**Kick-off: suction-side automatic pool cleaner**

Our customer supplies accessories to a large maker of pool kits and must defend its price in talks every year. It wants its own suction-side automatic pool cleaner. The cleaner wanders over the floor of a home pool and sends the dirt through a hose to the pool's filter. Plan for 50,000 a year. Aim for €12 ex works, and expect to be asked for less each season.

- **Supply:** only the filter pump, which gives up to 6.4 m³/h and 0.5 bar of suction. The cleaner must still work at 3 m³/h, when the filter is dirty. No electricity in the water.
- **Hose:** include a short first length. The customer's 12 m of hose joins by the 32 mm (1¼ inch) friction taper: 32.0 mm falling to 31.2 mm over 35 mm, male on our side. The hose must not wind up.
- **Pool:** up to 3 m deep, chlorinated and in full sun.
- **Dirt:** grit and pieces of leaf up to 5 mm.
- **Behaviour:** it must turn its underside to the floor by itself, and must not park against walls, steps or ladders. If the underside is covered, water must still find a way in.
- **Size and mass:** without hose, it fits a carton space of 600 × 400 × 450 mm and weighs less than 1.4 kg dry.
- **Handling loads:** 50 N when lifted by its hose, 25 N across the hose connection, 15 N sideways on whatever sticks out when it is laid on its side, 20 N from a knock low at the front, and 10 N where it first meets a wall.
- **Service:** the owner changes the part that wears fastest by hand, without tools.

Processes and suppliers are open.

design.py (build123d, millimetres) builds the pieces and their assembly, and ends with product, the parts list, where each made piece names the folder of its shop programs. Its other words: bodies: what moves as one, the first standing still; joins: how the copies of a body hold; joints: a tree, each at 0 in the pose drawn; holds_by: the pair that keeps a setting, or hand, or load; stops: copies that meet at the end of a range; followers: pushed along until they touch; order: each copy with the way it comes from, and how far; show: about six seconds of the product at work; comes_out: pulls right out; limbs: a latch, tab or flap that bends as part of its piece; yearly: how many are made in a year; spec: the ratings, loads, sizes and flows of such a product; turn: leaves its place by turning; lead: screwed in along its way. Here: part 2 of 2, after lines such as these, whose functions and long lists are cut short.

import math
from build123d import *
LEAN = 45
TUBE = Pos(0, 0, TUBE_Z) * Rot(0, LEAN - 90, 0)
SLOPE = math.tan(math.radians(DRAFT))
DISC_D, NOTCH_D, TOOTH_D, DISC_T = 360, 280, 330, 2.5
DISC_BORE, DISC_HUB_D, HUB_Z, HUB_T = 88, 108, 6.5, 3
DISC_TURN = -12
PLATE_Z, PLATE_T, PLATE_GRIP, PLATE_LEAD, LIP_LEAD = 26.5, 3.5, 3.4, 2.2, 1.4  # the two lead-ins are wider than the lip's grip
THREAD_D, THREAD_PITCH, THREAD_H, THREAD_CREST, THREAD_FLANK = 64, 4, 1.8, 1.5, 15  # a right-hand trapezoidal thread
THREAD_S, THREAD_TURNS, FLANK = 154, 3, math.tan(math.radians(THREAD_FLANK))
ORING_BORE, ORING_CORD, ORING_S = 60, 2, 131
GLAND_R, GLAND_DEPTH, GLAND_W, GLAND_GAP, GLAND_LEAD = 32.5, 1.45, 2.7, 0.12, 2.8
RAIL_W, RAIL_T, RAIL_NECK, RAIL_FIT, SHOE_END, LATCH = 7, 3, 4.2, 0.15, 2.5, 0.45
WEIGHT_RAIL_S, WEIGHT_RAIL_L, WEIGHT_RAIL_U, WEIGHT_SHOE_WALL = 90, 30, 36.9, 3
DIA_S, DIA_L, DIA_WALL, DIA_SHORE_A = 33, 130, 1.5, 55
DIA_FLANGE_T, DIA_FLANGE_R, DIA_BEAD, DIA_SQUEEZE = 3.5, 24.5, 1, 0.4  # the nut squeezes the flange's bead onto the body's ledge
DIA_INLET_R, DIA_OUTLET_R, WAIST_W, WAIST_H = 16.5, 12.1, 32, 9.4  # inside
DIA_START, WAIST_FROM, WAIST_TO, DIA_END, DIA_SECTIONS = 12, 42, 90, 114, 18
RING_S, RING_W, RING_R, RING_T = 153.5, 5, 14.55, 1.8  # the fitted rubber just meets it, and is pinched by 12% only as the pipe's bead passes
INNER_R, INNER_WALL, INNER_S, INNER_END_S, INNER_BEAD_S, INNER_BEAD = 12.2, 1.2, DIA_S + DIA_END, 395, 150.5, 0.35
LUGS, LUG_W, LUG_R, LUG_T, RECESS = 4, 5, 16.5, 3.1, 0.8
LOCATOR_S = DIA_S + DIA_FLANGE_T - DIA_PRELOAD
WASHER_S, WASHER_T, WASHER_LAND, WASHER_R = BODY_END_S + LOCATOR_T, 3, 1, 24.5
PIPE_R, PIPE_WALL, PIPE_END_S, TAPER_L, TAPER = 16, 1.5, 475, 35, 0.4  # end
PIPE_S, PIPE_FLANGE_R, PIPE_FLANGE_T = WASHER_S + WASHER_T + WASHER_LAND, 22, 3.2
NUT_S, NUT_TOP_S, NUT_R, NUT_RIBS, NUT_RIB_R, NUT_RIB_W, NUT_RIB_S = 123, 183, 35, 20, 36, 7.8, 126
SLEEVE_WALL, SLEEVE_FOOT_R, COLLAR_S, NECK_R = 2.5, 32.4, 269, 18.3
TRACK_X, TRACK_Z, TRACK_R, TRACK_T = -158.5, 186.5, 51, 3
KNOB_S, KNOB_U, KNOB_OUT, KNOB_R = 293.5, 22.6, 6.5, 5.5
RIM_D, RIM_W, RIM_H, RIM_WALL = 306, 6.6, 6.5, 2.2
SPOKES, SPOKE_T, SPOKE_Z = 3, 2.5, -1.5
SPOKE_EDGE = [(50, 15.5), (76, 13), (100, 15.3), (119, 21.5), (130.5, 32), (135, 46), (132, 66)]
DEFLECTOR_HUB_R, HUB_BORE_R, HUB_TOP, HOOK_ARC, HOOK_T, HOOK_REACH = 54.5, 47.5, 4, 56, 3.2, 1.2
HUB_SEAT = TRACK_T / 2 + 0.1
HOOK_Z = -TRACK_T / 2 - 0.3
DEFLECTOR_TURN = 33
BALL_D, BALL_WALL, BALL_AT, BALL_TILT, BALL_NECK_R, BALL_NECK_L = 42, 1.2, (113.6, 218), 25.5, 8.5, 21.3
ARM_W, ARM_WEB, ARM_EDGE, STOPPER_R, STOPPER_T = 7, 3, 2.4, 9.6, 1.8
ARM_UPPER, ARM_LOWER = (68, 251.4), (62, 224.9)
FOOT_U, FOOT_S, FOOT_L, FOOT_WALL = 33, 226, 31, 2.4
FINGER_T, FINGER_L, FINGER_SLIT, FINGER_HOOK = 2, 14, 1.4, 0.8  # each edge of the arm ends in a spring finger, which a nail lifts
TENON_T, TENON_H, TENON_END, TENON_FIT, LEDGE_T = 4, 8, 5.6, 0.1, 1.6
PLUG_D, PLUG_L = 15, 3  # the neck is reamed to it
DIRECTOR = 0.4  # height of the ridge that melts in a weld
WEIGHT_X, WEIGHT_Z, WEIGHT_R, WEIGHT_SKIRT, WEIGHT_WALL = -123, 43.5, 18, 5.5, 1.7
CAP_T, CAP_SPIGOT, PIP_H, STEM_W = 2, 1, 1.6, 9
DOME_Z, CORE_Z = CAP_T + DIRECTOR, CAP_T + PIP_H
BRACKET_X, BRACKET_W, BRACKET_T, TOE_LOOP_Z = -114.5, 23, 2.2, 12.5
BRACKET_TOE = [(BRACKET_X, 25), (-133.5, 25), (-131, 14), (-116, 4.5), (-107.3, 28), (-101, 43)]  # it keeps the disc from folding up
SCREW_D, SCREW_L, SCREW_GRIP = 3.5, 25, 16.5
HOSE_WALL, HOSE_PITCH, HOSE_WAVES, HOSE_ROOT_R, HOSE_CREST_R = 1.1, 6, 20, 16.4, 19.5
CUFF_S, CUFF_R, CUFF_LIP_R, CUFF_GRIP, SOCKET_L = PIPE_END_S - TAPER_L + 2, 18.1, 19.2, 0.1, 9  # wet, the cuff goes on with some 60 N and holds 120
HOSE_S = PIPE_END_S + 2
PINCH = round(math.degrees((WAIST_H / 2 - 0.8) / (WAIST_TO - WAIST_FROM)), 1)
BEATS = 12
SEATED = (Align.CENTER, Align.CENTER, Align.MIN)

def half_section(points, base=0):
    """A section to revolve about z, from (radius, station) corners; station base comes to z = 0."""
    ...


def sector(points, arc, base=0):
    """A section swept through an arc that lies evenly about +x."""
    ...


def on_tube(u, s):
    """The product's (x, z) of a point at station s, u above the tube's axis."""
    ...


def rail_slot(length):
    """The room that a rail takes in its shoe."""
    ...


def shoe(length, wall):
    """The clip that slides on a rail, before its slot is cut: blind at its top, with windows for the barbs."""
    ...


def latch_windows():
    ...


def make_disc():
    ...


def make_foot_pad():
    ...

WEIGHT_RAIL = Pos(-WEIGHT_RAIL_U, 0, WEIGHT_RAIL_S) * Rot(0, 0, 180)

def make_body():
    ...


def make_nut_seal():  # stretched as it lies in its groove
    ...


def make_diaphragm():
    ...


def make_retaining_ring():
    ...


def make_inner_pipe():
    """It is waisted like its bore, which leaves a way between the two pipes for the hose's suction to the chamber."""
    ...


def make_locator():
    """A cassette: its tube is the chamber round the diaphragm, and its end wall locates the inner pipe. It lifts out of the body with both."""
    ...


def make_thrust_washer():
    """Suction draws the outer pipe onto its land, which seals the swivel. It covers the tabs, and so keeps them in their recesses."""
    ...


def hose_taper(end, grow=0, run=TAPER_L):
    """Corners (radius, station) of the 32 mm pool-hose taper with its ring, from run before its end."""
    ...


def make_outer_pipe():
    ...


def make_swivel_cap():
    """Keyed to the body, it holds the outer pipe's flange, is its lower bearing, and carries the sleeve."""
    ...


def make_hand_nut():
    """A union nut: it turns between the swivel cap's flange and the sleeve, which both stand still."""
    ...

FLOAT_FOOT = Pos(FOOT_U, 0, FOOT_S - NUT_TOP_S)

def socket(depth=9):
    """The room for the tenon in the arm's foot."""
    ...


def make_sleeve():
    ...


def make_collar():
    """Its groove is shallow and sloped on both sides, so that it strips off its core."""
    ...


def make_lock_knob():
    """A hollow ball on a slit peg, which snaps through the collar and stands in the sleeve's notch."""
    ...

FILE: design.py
def make_deflector():
    outer, middle, skirt = RIM_D / 2, RIM_D / 2 - RIM_W / 2, TRACK_R + 0.35
    crown, groove = SPOKE_Z - 1.5 + RIM_H, RIM_W / 2 - RIM_WALL
    with BuildPart() as spoke:
        with BuildSketch(Plane.XY.offset(SPOKE_Z)):
            with BuildLine():
                Spline(*SPOKE_EDGE)
                Spline(*((x, -y) for x, y in SPOKE_EDGE))
                Line(SPOKE_EDGE[0], (SPOKE_EDGE[0][0], -SPOKE_EDGE[0][1]))
                ThreePointArc(SPOKE_EDGE[-1], (outer - RIM_W + 1.2, 0), (SPOKE_EDGE[-1][0], -SPOKE_EDGE[-1][1]))
            make_face()
            Circle(skirt + 1, mode=Mode.SUBTRACT)
        extrude(amount=SPOKE_T)
    with BuildPart() as deflector:
        with BuildSketch(Plane.XZ):
            with BuildLine():  # the rim is hollow underneath
                foot, shoulder = SPOKE_Z - 1.5, crown - RIM_W / 2
                Polyline((outer - 0.1, shoulder), (outer, SPOKE_Z), (outer - 0.6, foot), (middle + groove + 0.1, foot), (middle + groove, shoulder))
                ThreePointArc((middle + groove, shoulder), (middle, shoulder + groove), (middle - groove, shoulder))
                Polyline((middle - groove, shoulder), (middle - groove - 0.1, foot), (outer - RIM_W + 0.6, foot), (outer - RIM_W, SPOKE_Z), (outer - RIM_W + 0.1, shoulder))
                ThreePointArc((outer - RIM_W + 0.1, shoulder), (middle, crown), (outer - 0.1, shoulder))
            make_face()
        revolve(axis=Axis.Z)
        revolve(half_section([(HUB_BORE_R, HUB_SEAT), (skirt - 0.05, HUB_SEAT), (skirt, SPOKE_Z), (DEFLECTOR_HUB_R, SPOKE_Z), (DEFLECTOR_HUB_R - 0.1, HUB_TOP - 0.8),
                              (DEFLECTOR_HUB_R - 0.9, HUB_TOP), (HUB_BORE_R + 1, HUB_TOP), (HUB_BORE_R, HUB_TOP - 1)]), Axis.Z)
        tip, sole = TRACK_R - HOOK_REACH, HOOK_Z - HOOK_T
        with PolarLocations(0, SPOKES):
            add(sector([(HUB_BORE_R - 1, HOOK_Z), (skirt + 0.05, HOOK_Z), (skirt + 0.2, HUB_TOP + 1), (HUB_BORE_R - 1, HUB_TOP + 1)], HOOK_ARC), mode=Mode.SUBTRACT)
            add(sector([(tip, HOOK_Z), (skirt + 0.05, HOOK_Z), (skirt + 0.05, SPOKE_Z), (DEFLECTOR_HUB_R, SPOKE_Z), (DEFLECTOR_HUB_R - 0.1, sole), (skirt + 0.3, sole), (tip, HOOK_Z - 0.6)], HOOK_ARC))
            add(spoke.part)
    return deflector.part


# The float's frame: z runs from the ball's middle through its neck
BALL_PLACE = Pos(BALL_AT[0], 0, BALL_AT[1] - NUT_TOP_S) * Rot(0, BALL_TILT - 90, 0)


def make_float_arm():
    """Built from its foot, x away from the tube."""
    ball, side, roof, inner = FLOAT_FOOT.inverse() * BALL_PLACE, TENON_T / 2 + TENON_FIT + FOOT_WALL, TENON_H + FOOT_WALL + 0.3, FINGER_T + FINGER_SLIT
    at = lambda across: ((p := (ball * Pos(across, 0, BALL_NECK_L + 1)).position).X, p.Z)
    own = lambda point: (point[0] - FOOT_U, point[1] - FOOT_S)
    with BuildSketch(Plane.XZ) as blade:
        with BuildLine():
            ThreePointArc((4, FOOT_L), own(ARM_UPPER), at(STOPPER_R - 0.8))
            Line(at(STOPPER_R - 0.8), at(0.8 - STOPPER_R))
            ThreePointArc(at(0.8 - STOPPER_R), own(ARM_LOWER), (4, 0))
            Polyline((4, 0), (-9, 0), (-9, FOOT_L), (4, FOOT_L))
        make_face()
    panel = offset(blade.sketch, -ARM_EDGE, kind=Kind.INTERSECTION)
    with BuildPart() as stopper:  # it is welded into the ball's neck, and seals it
        plug = PLUG_D / 2 + 0.04
        revolve(half_section([(0, 0), (plug - 3.3, 0), (plug - 1.5, -PLUG_L), (plug - 0.5, -PLUG_L), (plug, 0.6 - PLUG_L), (plug, 0), (STOPPER_R - 0.3, 0), (STOPPER_R, 0.3),
                              (STOPPER_R, STOPPER_T - 0.4), (0, STOPPER_T + 0.5)], -BALL_NECK_L), Axis.Z)
    with BuildPart() as barrel:
        with BuildSketch(Plane.XY.offset(inner)) as outline:
            Polygon((roof + 0.1, 0), (roof, side), (-9, side), (-9, -side), (roof, -side), align=None)
            fillet(outline.vertices().group_by(Axis.X)[1], side - 1)
        extrude(amount=FOOT_L - 2 * inner)
        with BuildSketch(Plane.YZ):
            Polygon((0, inner), (8, inner + 0.15), (8, FOOT_L - inner - 0.15), (0, FOOT_L - inner), (-8, FOOT_L - inner - 0.15), (-8, inner + 0.15), align=None)
        extrude(amount=15, both=True, mode=Mode.INTERSECT)
    with BuildPart() as arm:
        extrude(blade.sketch, amount=ARM_W / 2, both=True, taper=1.5)
        for way in (1, -1):
            extrude(Pos(0, way * ARM_WEB / 2, 0) * panel, amount=ARM_W, dir=(0, way, 0), mode=Mode.SUBTRACT)
        # the slits that free the fingers, and leave a hook with a lead-in on each
        slit = [(FINGER_L, FINGER_T), (FINGER_L, inner), (-10, inner), (-10, FINGER_T - 0.5), (-4.2, FINGER_T - 0.5), (-LEDGE_T - 0.5, FINGER_T + FINGER_HOOK + 0.3),
                (-LEDGE_T - 0.05, FINGER_T + FINGER_HOOK + 0.3), (-LEDGE_T - 0.05, FINGER_T)]
        with BuildSketch(Plane.XZ):
            Polygon(*slit, align=None)
            Polygon(*((x, FOOT_L - z) for x, z in reversed(slit)), align=None)
        extrude(amount=ARM_W, both=True, taper=-1, mode=Mode.SUBTRACT)
        add([barrel.part, ball * stopper.part])
        for z in (inner + 2, FOOT_L / 2, FOOT_L - inner - 2.5):
            with BuildSketch(Plane.XY.offset(z)):
                Polygon((roof - 4, 0.2 - side), (roof + 9, -1.2), (roof + 9, 1.2), (roof - 4, side - 0.2), align=None)
            extrude(amount=0.7, both=True)
        add(socket(), mode=Mode.SUBTRACT)
        # its foot follows the sleeve's slope
        with BuildSketch(Plane.XZ):
            Polygon((-3.6, -1), (-6.7, FOOT_L + 1), (-12, FOOT_L + 1), (-12, -1), align=None)
        extrude(amount=10, both=True, taper=-1, mode=Mode.SUBTRACT)
    return arm.part


def ball_form(inset=0):
    """The float ball with its neck, solid."""
    with BuildPart() as form:
        Sphere(BALL_D / 2 - inset)
        Cylinder(BALL_NECK_R - inset, BALL_NECK_L, align=SEATED)
    return form.part


def make_float_ball():
    with BuildPart() as ball:
        add(ball_form())
        add(ball_form(BALL_WALL), mode=Mode.SUBTRACT)
        Cylinder(PLUG_D / 2, BALL_NECK_L, align=SEATED, mode=Mode.SUBTRACT)
    return ball.part


def screw_hole():
    """The clearance hole for the weight's screw, in the product's frame."""
    rear = Plane((BRACKET_X + SCREW_GRIP, 0, WEIGHT_Z), z_dir=(-1, 0, 0))
    return Solid.make_cone(SCREW_D / 2 + 0.1, SCREW_D / 2 + 0.1 + 70 * SLOPE, 70, rear)


BRACKET = Pos(BRACKET_X, 0, WEIGHT_Z)
BRACKET_SHOE = BRACKET.inverse() * TUBE * WEIGHT_RAIL
CLAWS = [(0, 9, 1), (9, 23, -1), (23, WEIGHT_RAIL_L, 1)]  # from, to and side of each claw along the rail


def make_weight_bracket():
    """Built level, from where the weight's stem meets it."""
    top, roof = WEIGHT_RAIL_L + SHOE_END, RAIL_T / 2 + RAIL_FIT + 0.1
    back = -WEIGHT_RAIL_U - 3.2
    with BuildSketch(Plane.XZ) as frame:
        Polygon(on_tube(back, WEIGHT_RAIL_S + top - 0.4), *BRACKET_TOE, on_tube(back, WEIGHT_RAIL_S + 0.4), align=None)
        for (x, z), radius in zip(BRACKET_TOE, (3, 6, 9, 6.5, 25, 25)):
            fillet(frame.vertices().sort_by_distance((x, z, 0))[0], radius)
    inside = offset(frame.sketch, -BRACKET_T, kind=Kind.INTERSECTION)
    panel, loop = split(inside, Plane.XY.offset(TOE_LOOP_Z + BRACKET_T), Keep.TOP), split(inside, Plane.XY.offset(TOE_LOOP_Z), Keep.BOTTOM)
    with BuildPart() as boot:
        extrude(frame.sketch, amount=BRACKET_W / 2, both=True, taper=1)
        extrude(loop, amount=BRACKET_W / 2, both=True, taper=-1, mode=Mode.SUBTRACT)
        for way in (1, -1):
            extrude(Pos(0, way * BRACKET_T / 2, 0) * panel, amount=BRACKET_W / 2, dir=(0, way, 0), taper=-1, mode=Mode.SUBTRACT)
        with BuildSketch(Plane.XZ) as window:
            Polygon((BRACKET_X + 4.5, 52), (-101.5, 52), (-96.5, 59.5), (BRACKET_X + 4.5, 73), align=None)
            fillet(window.vertices(), 2)
        extrude(amount=BRACKET_T, both=True, mode=Mode.SUBTRACT)
        # the weight's screw passes through a boss
        with BuildSketch(Plane.YZ.offset(BRACKET_X + 0.5)):
            with Locations((0, WEIGHT_Z)):
                Circle(SCREW_D + 0.3)
        extrude(amount=SCREW_GRIP - 0.5)
        add(screw_hole(), mode=Mode.SUBTRACT)
    with BuildPart() as clip:  # its claws grip the rail from either side in turn, so that its slot needs no slide
        add(shoe(WEIGHT_RAIL_L, WEIGHT_SHOE_WALL))
        add([rail_slot(WEIGHT_RAIL_L), latch_windows()], mode=Mode.SUBTRACT)
        with BuildSketch(Plane.XZ):  # its foot clears the body's thread and gland
            with Locations((GLAND_R + 0.1 - WEIGHT_RAIL_U, -1)):
                Rectangle(8, top + 2, align=(Align.MAX, Align.MIN))
        extrude(amount=10, both=True, taper=-1, mode=Mode.SUBTRACT)
        for start, end, side in CLAWS:
            with BuildSketch(Plane.XZ):
                Polygon((-9, start - 0.3), (roof, start - 0.3), (roof, end + 0.3), (-9, end + 0.3), align=None)
            extrude(amount=8, dir=(0, -side, 0), taper=-1.5, mode=Mode.SUBTRACT)
    with BuildPart() as bracket:
        add([BRACKET.inverse() * boot.part, BRACKET_SHOE * clip.part])
    return bracket.part


def make_weight_dome():
    """Built from its rim."""
    inner, skirt = WEIGHT_R - WEIGHT_WALL, WEIGHT_SKIRT - DOME_Z
    with BuildPart() as dome:
        with BuildSketch(Plane.XZ):
            with BuildLine():
                RadiusArc((WEIGHT_R, skirt), (0, skirt + WEIGHT_R), -WEIGHT_R)
                Line((0, skirt + WEIGHT_R), (0, skirt + inner))
                RadiusArc((0, skirt + inner), (inner, skirt), inner)
                Polyline((inner, skirt), (inner + 0.05, 0.3), (inner + 0.3, 0), (WEIGHT_R + 0.1, 0), (WEIGHT_R, skirt))
            make_face()
        revolve(axis=Axis.Z)
    return dome.part


def make_weight_cap():
    """A spigot centres it in the dome. It is drawn standing on its ridge, which the weld melts into the dome's rim"""
    stem, spigot, ridge = BRACKET_X - WEIGHT_X, WEIGHT_R - WEIGHT_WALL - 0.05, WEIGHT_R - WEIGHT_WALL / 2 + 0.2
    with BuildPart() as cap:
        revolve(half_section([(0, 0), (WEIGHT_R + 0.1, 0), (WEIGHT_R + 0.05, CAP_T), (ridge + DIRECTOR, CAP_T), (ridge, CAP_T + DIRECTOR), (ridge - DIRECTOR, CAP_T), (spigot, CAP_T),
                              (spigot - 0.3, CAP_T + CAP_SPIGOT), (spigot - 1.5, CAP_T + CAP_SPIGOT), (spigot - 1.7, CAP_T), (0, CAP_T)]), Axis.Z)
        # three pips crush as the weld closes, and clamp the core
        with Locations((0, 0, CAP_T)):
            with PolarLocations(spigot - 5, 3):
                Cone(1.2, 0.4, PIP_H, align=SEATED)
        with BuildSketch():
            RectangleRounded(STEM_W, STEM_W, 1.5)
        extrude(amount=-stem, taper=2)
        with Locations((0, 0, -stem)):
            Cone(0.4 * SCREW_D + 0.05, 0.4 * SCREW_D - 0.05, stem + 0.6, align=SEATED, mode=Mode.SUBTRACT)
    return cap.part


def make_weight_core():
    r = WEIGHT_R - WEIGHT_WALL - 0.15
    skirt = WEIGHT_SKIRT + 0.15 - CORE_Z
    with BuildPart() as core:
        with BuildSketch(Plane.XZ):
            with BuildLine():
                Polyline((0, skirt + r), (0, 0), (r, 0), (r, skirt), (r - 0.3, skirt + 0.1))
                RadiusArc((r - 0.3, skirt + 0.1), (0, skirt + r), -r)
            make_face()
        revolve(axis=Axis.Z)
    return core.part


def make_weight_screw():
    with BuildPart() as screw:
        revolve(half_section([(0, -SCREW_L), (0.35, -SCREW_L), (SCREW_D / 2, 2.8 - SCREW_L), (SCREW_D / 2, 0), (3.3, 0), (3.3, 1.7), (2.25, 2.9), (0, 2.9)]), Axis.Z)
        with Locations((0, 0, 2.9)):
            Box(3.8, 0.9, 3, mode=Mode.SUBTRACT)
            Box(0.9, 3.8, 3, mode=Mode.SUBTRACT)
    return screw.part


def make_hose_cuff():
    """Its moulded bore is the female 32 mm pool-hose taper; the hose's plain end is fused into its socket."""
    top, bore = HOSE_S + SOCKET_L, hose_taper(PIPE_END_S, -CUFF_GRIP, PIPE_END_S - CUFF_S - 3)
    with BuildPart() as cuff:
        revolve(half_section([(bore[0][0] + 0.8, CUFF_S), (CUFF_LIP_R, CUFF_S), (CUFF_LIP_R - 0.1, CUFF_S + 2), (CUFF_R, CUFF_S + 4), (CUFF_R - 0.4, top - 0.5), (CUFF_R - 0.9, top),
                              (PIPE_R + 0.4, top), (PIPE_R, top - 0.8), (PIPE_R - 0.1, HOSE_S), (PIPE_R - HOSE_WALL, HOSE_S), (PIPE_R - HOSE_WALL, PIPE_END_S + 0.5),
                              (bore[-1][0], PIPE_END_S + 0.5), *reversed(bore)], CUFF_S), Axis.Z)
    return cuff.part


HOSE_L = SOCKET_L + 2 + HOSE_WAVES * HOSE_PITCH + TAPER_L + 6


def hose_form(inset=0):
    """The leader hose, solid: plain end, corrugations, and the male 32 mm pool-hose taper. Only its outside has to fit."""
    root, crest, start = HOSE_ROOT_R - inset, HOSE_CREST_R - inset, SOCKET_L + 2
    end = start + HOSE_WAVES * HOSE_PITCH
    convex, concave = HOSE_PITCH / 3 - inset, HOSE_PITCH / 6 + inset
    with BuildPart() as form:
        with BuildSketch(Plane.XZ):
            with BuildLine():
                Polyline((root, end), *hose_taper(HOSE_L, -inset)[:-1], (PIPE_R - TAPER - inset, HOSE_L), (0, HOSE_L), (0, 0),
                         (PIPE_R - 0.1 - inset, 0), (PIPE_R - inset, SOCKET_L), (root, start))
                for k in range(HOSE_WAVES):
                    z = start + k * HOSE_PITCH
                    rise, fall = (root + concave, z + concave), (root + concave, z + HOSE_PITCH - concave)
                    RadiusArc((root, z), rise, concave)
                    Line(rise, (crest - convex, rise[1]))
                    ThreePointArc((crest - convex, rise[1]), (crest, z + HOSE_PITCH / 2), (crest - convex, fall[1]))
                    Line((crest - convex, fall[1]), fall)
                    RadiusArc(fall, (root, z + HOSE_PITCH), concave)
            make_face()
        revolve(axis=Axis.Z)
    return form.part


def make_leader_hose():
    with BuildPart() as hose:
        add(hose_form())
        add(hose_form(HOSE_WALL), mode=Mode.SUBTRACT)
    return hose.part


def station(s):
    return TUBE * Pos(0, 0, s)


WEIGHT = Pos(WEIGHT_X, 0, WEIGHT_Z) * Rot(0, -90, 0)

if __name__ == "__main__":
    assembly = Compound(children=[
        Rot(0, 0, DISC_TURN) * make_disc(),  # Disc-1
        Location() * make_foot_pad(),  # Foot pad-1
        TUBE * make_body(),  # Body-1
        station(ORING_S) * make_nut_seal(),  # Nut seal-1
        station(DIA_S) * make_diaphragm(),  # Diaphragm-1
        station(RING_S) * make_retaining_ring(),  # Retaining ring-1
        station(INNER_S) * make_inner_pipe(),  # Inner pipe-1
        station(LOCATOR_S) * make_locator(),  # Locator-1
        station(WASHER_S) * make_thrust_washer(),  # Thrust washer-1
        station(PIPE_S) * make_outer_pipe(),  # Outer pipe-1
        station(WASHER_S) * make_swivel_cap(),  # Swivel cap-1
        station(NUT_S) * make_hand_nut(),  # Hand nut-1
        station(NUT_TOP_S) * make_sleeve(),  # Sleeve-1
        station(COLLAR_S) * make_collar(),  # Collar-1
        station(KNOB_S) * Pos(-KNOB_U, 0, 0) * Rot(0, -90, 0) * make_lock_knob(),  # Lock knob-1
        Pos(TRACK_X, 0, TRACK_Z) * Rot(0, 0, DEFLECTOR_TURN) * make_deflector(),  # Deflector-1
        station(NUT_TOP_S) * FLOAT_FOOT * make_float_arm(),  # Float arm-1
        station(NUT_TOP_S) * BALL_PLACE * make_float_ball(),  # Float ball-1
        BRACKET * make_weight_bracket(),  # Weight bracket-1
        WEIGHT * Pos(0, 0, DOME_Z) * make_weight_dome(),  # Weight dome-1
        WEIGHT * make_weight_cap(),  # Weight cap-1
        WEIGHT * Pos(0, 0, CORE_Z) * make_weight_core(),  # Weight core-1
        Pos(BRACKET_X + SCREW_GRIP, 0, WEIGHT_Z) * Rot(0, 90, 0) * make_weight_screw(),  # Weight screw-1
        station(CUFF_S) * make_hose_cuff(),  # Hose cuff-1
        station(HOSE_S) * make_leader_hose(),  # Leader hose-1
    ])

UP_TUBE = [-math.cos(math.radians(LEAN)), 0, math.sin(math.radians(LEAN))]
BLUE, WHITE = "#5cc0ec plastic", "#f6f6f8 plastic"


def spot(s, u=0):
    x, z = on_tube(u, s)
    return [x, 0, z]


def made(name, material, finish, **more):
    return {name: {"folder": name.lower().replace(" ", "_"), "material": material, "finish": finish, **more}}


def diaphragm_wall(name, side):
    """One flat wall of the diaphragm's waist, which the flow draws in about the inlet until it nearly meets the other."""
    xs = sorted((side * 2.5, side * DIA_FLANGE_R))
    return {"name": name, "of": "Diaphragm-1", "box": [[xs[0], -6.5, WAIST_FROM], [xs[1], 6.5, WAIST_TO]], "at": [side * (WAIST_H / 2 + DIA_WALL), 0, WAIST_FROM],
            "axis": [0, -side, 0], "range": [0, PINCH]}


def beat(k):
    """The flow pinches the diaphragm shut, and the suction that then builds up round it pulls it open again."""
    turn = math.sin(2 * math.pi * k / BEATS)
    return [{"move": {"upper wall": PINCH, "lower wall": PINCH, "deflector": 360 * (k - 0.5) / BEATS}, "seconds": 0.2},
            {"move": {"upper wall": 0, "lower wall": 0, "deflector": 360 * k / BEATS, "steer": round(60 * turn), "hose swivel": round(-120 * turn)}, "seconds": 0.3}]


product = {
    "name": "Suction-side pool cleaner",
    "yearly": 50000,
    "pieces": {  # all bear pool chlorine; the PP that stands in the sun is a UV-stabilised grade
        **made("Disc", "TPU", BLUE),
        **made("Foot pad", "TPU", WHITE),
        **made("Body", "ASA", BLUE),
        "Nut seal": {"bought": f"ORING {ORING_BORE}x{ORING_CORD}", "material": "rubber EPDM"},
        **made("Diaphragm", "TPU", "#e6e08c plastic"),
        **made("Retaining ring", "PP", WHITE),
        **made("Inner pipe", "ABS", WHITE),
        **made("Locator", "ABS", WHITE),
        **made("Thrust washer", "HDPE", WHITE),
        **made("Outer pipe", "ASA", WHITE),
        **made("Swivel cap", "PP", BLUE),
        **made("Hand nut", "ASA", BLUE),
        **made("Sleeve", "ASA", BLUE),
        **made("Collar", "PP", BLUE),
        **made("Lock knob", "PP", WHITE),
        **made("Deflector", "PP", BLUE),
        **made("Float arm", "PP", WHITE),
        **made("Float ball", "PP", WHITE),
        **made("Weight bracket", "ASA", BLUE),
        **made("Weight dome", "ASA", WHITE),
        **made("Weight cap", "ASA", WHITE),
        **made("Weight core", "cold-heading steel C10C", "zinc steel"),
        "Weight screw": {"bought": "TAPPING 3.5x25", "material": "stainless steel 316"},
        **made("Hose cuff", "LDPE", "#e4e6e6 plastic"),
        **made("Leader hose", "LDPE", "#e4e6e6 plastic", flexible=True),
    },
    "bodies": {
        "disc": ["Disc-1"],
        "head": ["Foot pad-1", "Body-1", "Nut seal-1", "Diaphragm-1", "Retaining ring-1", "Inner pipe-1", "Locator-1", "Thrust washer-1",
                 "Weight bracket-1", "Weight dome-1", "Weight cap-1", "Weight core-1", "Weight screw-1"],
        "nut": ["Hand nut-1"],
        "top": ["Swivel cap-1", "Sleeve-1", "Collar-1", "Lock knob-1", "Float arm-1", "Float ball-1"],
        "swivel": ["Outer pipe-1", "Hose cuff-1", "Leader hose-1"],
        "deflector": ["Deflector-1"],
    },
    "joins": [
        ["Foot pad-1", "Body-1", "snap"],  # its soft lip is stretched over the plate
        ["Diaphragm-1", "Locator-1", "press"],
        ["Retaining ring-1", "Diaphragm-1", "snap"],
        ["Inner pipe-1", "Diaphragm-1", "snap"],
        ["Locator-1", "Inner pipe-1", "snap"],  # a bayonet that the stretched diaphragm draws into its recesses
        ["Sleeve-1", "Swivel cap-1", "snap"],
        ["Collar-1", "Sleeve-1", "snap"],
        ["Deflector-1", "Sleeve-1", "snap"],  # the hooks only keep it on its track, where it turns freely
        ["Lock knob-1", "Collar-1", "snap"],
        ["Float arm-1", "Sleeve-1", "snap"],
        ["Float ball-1", "Float arm-1", "weld"],  # plug and reamed neck are melted on a hot tool and pushed together
        ["Weight bracket-1", "Body-1", "snap"],
        ["Weight cap-1", "Weight dome-1", "weld"],  # ultrasonic, all round, which keeps the steel core dry
        ["Leader hose-1", "Hose cuff-1", "weld"],  # socket-fused on a hot tool
        ["Hose cuff-1", "Outer pipe-1", "snap"],  # the cuff grips the taper, and its groove snaps over the ring
    ],
    "joints": [
        {"name": "steer", "type": "hinge", "on": "disc", "moves": "head", "at": [0, 0, HUB_Z + HUB_T / 2], "axis": [0, 0, 1]},
        # the nut is undone only to change the diaphragm or the weight; it lifts the top off its keys without turning it
        {"name": "hand nut", "type": "screw", "on": "head", "moves": "nut", "at": spot(THREAD_S), "axis": UP_TUBE, "pitch": THREAD_PITCH,
         "range": [0, 360 * (THREAD_TURNS + 1)], "comes_out": True, "holds_by": ["Hand nut-1", "Nut seal-1"]},
        {"name": "top", "type": "slide", "on": "head", "moves": "top", "at": spot(NUT_TOP_S), "axis": UP_TUBE, "range": [0, THREAD_PITCH * (THREAD_TURNS + 1)], "comes_out": True},
        {"name": "hose swivel", "type": "hinge", "on": "top", "moves": "swivel", "at": spot(NUT_TOP_S), "axis": UP_TUBE},
        {"name": "deflector", "type": "hinge", "on": "top", "moves": "deflector", "at": [TRACK_X, 0, TRACK_Z], "axis": [0, 0, 1]},
    ],
    "followers": [{"joint": "top", "between": ["Sleeve-1", "Hand nut-1"], "toward": -1}],
    "stops": [{"joint": "hand nut", "at": 0, "between": ["Hand nut-1", "Swivel cap-1"]}],
    "limbs": [diaphragm_wall("upper wall", 1), diaphragm_wall("lower wall", -1)],
    "order": [
        {"put": ["Body-1"]},
        {"group": "weight", "steps": [
            {"put": ["Weight dome-1"]},
            {"put": ["Weight core-1"], "from": [1, 0, 0], "travel": 30},
            {"put": ["Weight cap-1"], "from": [1, 0, 0], "travel": 20},
            {"put": ["Weight bracket-1"], "from": [1, 0, 0], "travel": 30},
            {"put": ["Weight screw-1"], "from": [1, 0, 0], "travel": 30}]},
        {"put": ["@weight"], "from": UP_TUBE, "travel": 200},
        {"put": ["Nut seal-1"], "from": UP_TUBE, "travel": 45},
        {"group": "cassette", "steps": [
            {"put": ["Diaphragm-1"]},
            {"put": ["Retaining ring-1"], "from": UP_TUBE, "travel": 15},
            {"put": ["Inner pipe-1"], "from": UP_TUBE, "travel": 20},
            {"put": ["Locator-1"], "turn": {"at": spot(LOCATOR_S), "axis": UP_TUBE, "angle": 180 / LUGS}, "from": UP_TUBE, "travel": 365}]},
        {"put": ["@cassette"], "from": UP_TUBE, "travel": 150},
        {"put": ["Thrust washer-1"], "from": UP_TUBE, "travel": 230},
        {"put": ["Outer pipe-1"], "from": UP_TUBE, "travel": 230},
        {"put": ["Swivel cap-1"], "from": UP_TUBE, "travel": 310},
        {"put": ["Hand nut-1"], "path": [[22 * v for v in UP_TUBE], [340 * v for v in UP_TUBE]], "lead": THREAD_PITCH, "at": spot(THREAD_S)},
        {"put": ["Sleeve-1"], "from": UP_TUBE, "travel": 300},
        {"put": ["Deflector-1"], "path": [[0, 0, 6.6], [330 * v for v in UP_TUBE]]},
        {"group": "float", "steps": [
            {"put": ["Float arm-1"]},
            {"put": ["Float ball-1"], "from": [math.cos(math.radians(LEAN - BALL_TILT)), 0, math.sin(math.radians(LEAN - BALL_TILT))], "travel": 10}]},
        {"put": ["@float"], "from": [-UP_TUBE[0], 0, UP_TUBE[2]], "travel": 20},
        {"put": ["Collar-1"], "from": UP_TUBE, "travel": 215},
        {"put": ["Lock knob-1"], "from": [UP_TUBE[0], 0, -UP_TUBE[2]], "travel": 10},
        {"put": ["Foot pad-1"], "from": [0, 0, -1], "travel": 20},
        {"put": ["Disc-1"], "from": [0, 0, -1], "travel": 30},
        {"group": "hose", "steps": [
            {"put": ["Hose cuff-1"]},
            {"put": ["Leader hose-1"], "from": UP_TUBE, "travel": 15}]},
        {"put": ["@hose"], "from": UP_TUBE, "travel": 40},
    ],
    "show": [step for k in range(1, BEATS + 1) for step in beat(k)],
    # There are no motors, cables or boards: the pool's pump (550 W, 6.4 m3/h) is the only supply, and switching it off the only stop.
    "spec": {
        "size": [None, DISC_D, None],
        "grams": 1100,
        # the 0.5 bar are suction, and the cleaner works under water
        "flows": [{"of": "water", "bar": 0.5, "in": [0, 0, PLATE_Z / 2], "out": spot(HOSE_S + HOSE_L - 3), "bore": 9}],
        "loads": [{"on": "Hose cuff-1", "newtons": 50, "way": UP_TUBE, "at": spot(HOSE_S)},  # it is lifted out by its hose
                  {"on": "Outer pipe-1", "newtons": 25, "way": [0, 1, 0], "at": spot(CUFF_S)},  # the hose peels it off the floor
                  {"on": "Float arm-1", "newtons": 15, "way": [0, 1, 0], "at": spot(BALL_AT[1], BALL_AT[0] - BALL_D / 2)},  # it is laid down on its side; the slim arm is no handle
                  {"on": "Weight dome-1", "newtons": 20, "way": [0, 1, 0], "at": [WEIGHT_X - WEIGHT_SKIRT, -WEIGHT_R, WEIGHT_Z]},  # a knock
                  {"on": "Deflector-1", "newtons": 10, "way": [1, 0, 0], "at": [TRACK_X - RIM_D / 2, 0, TRACK_Z]}],  # it meets a wall
    },
}
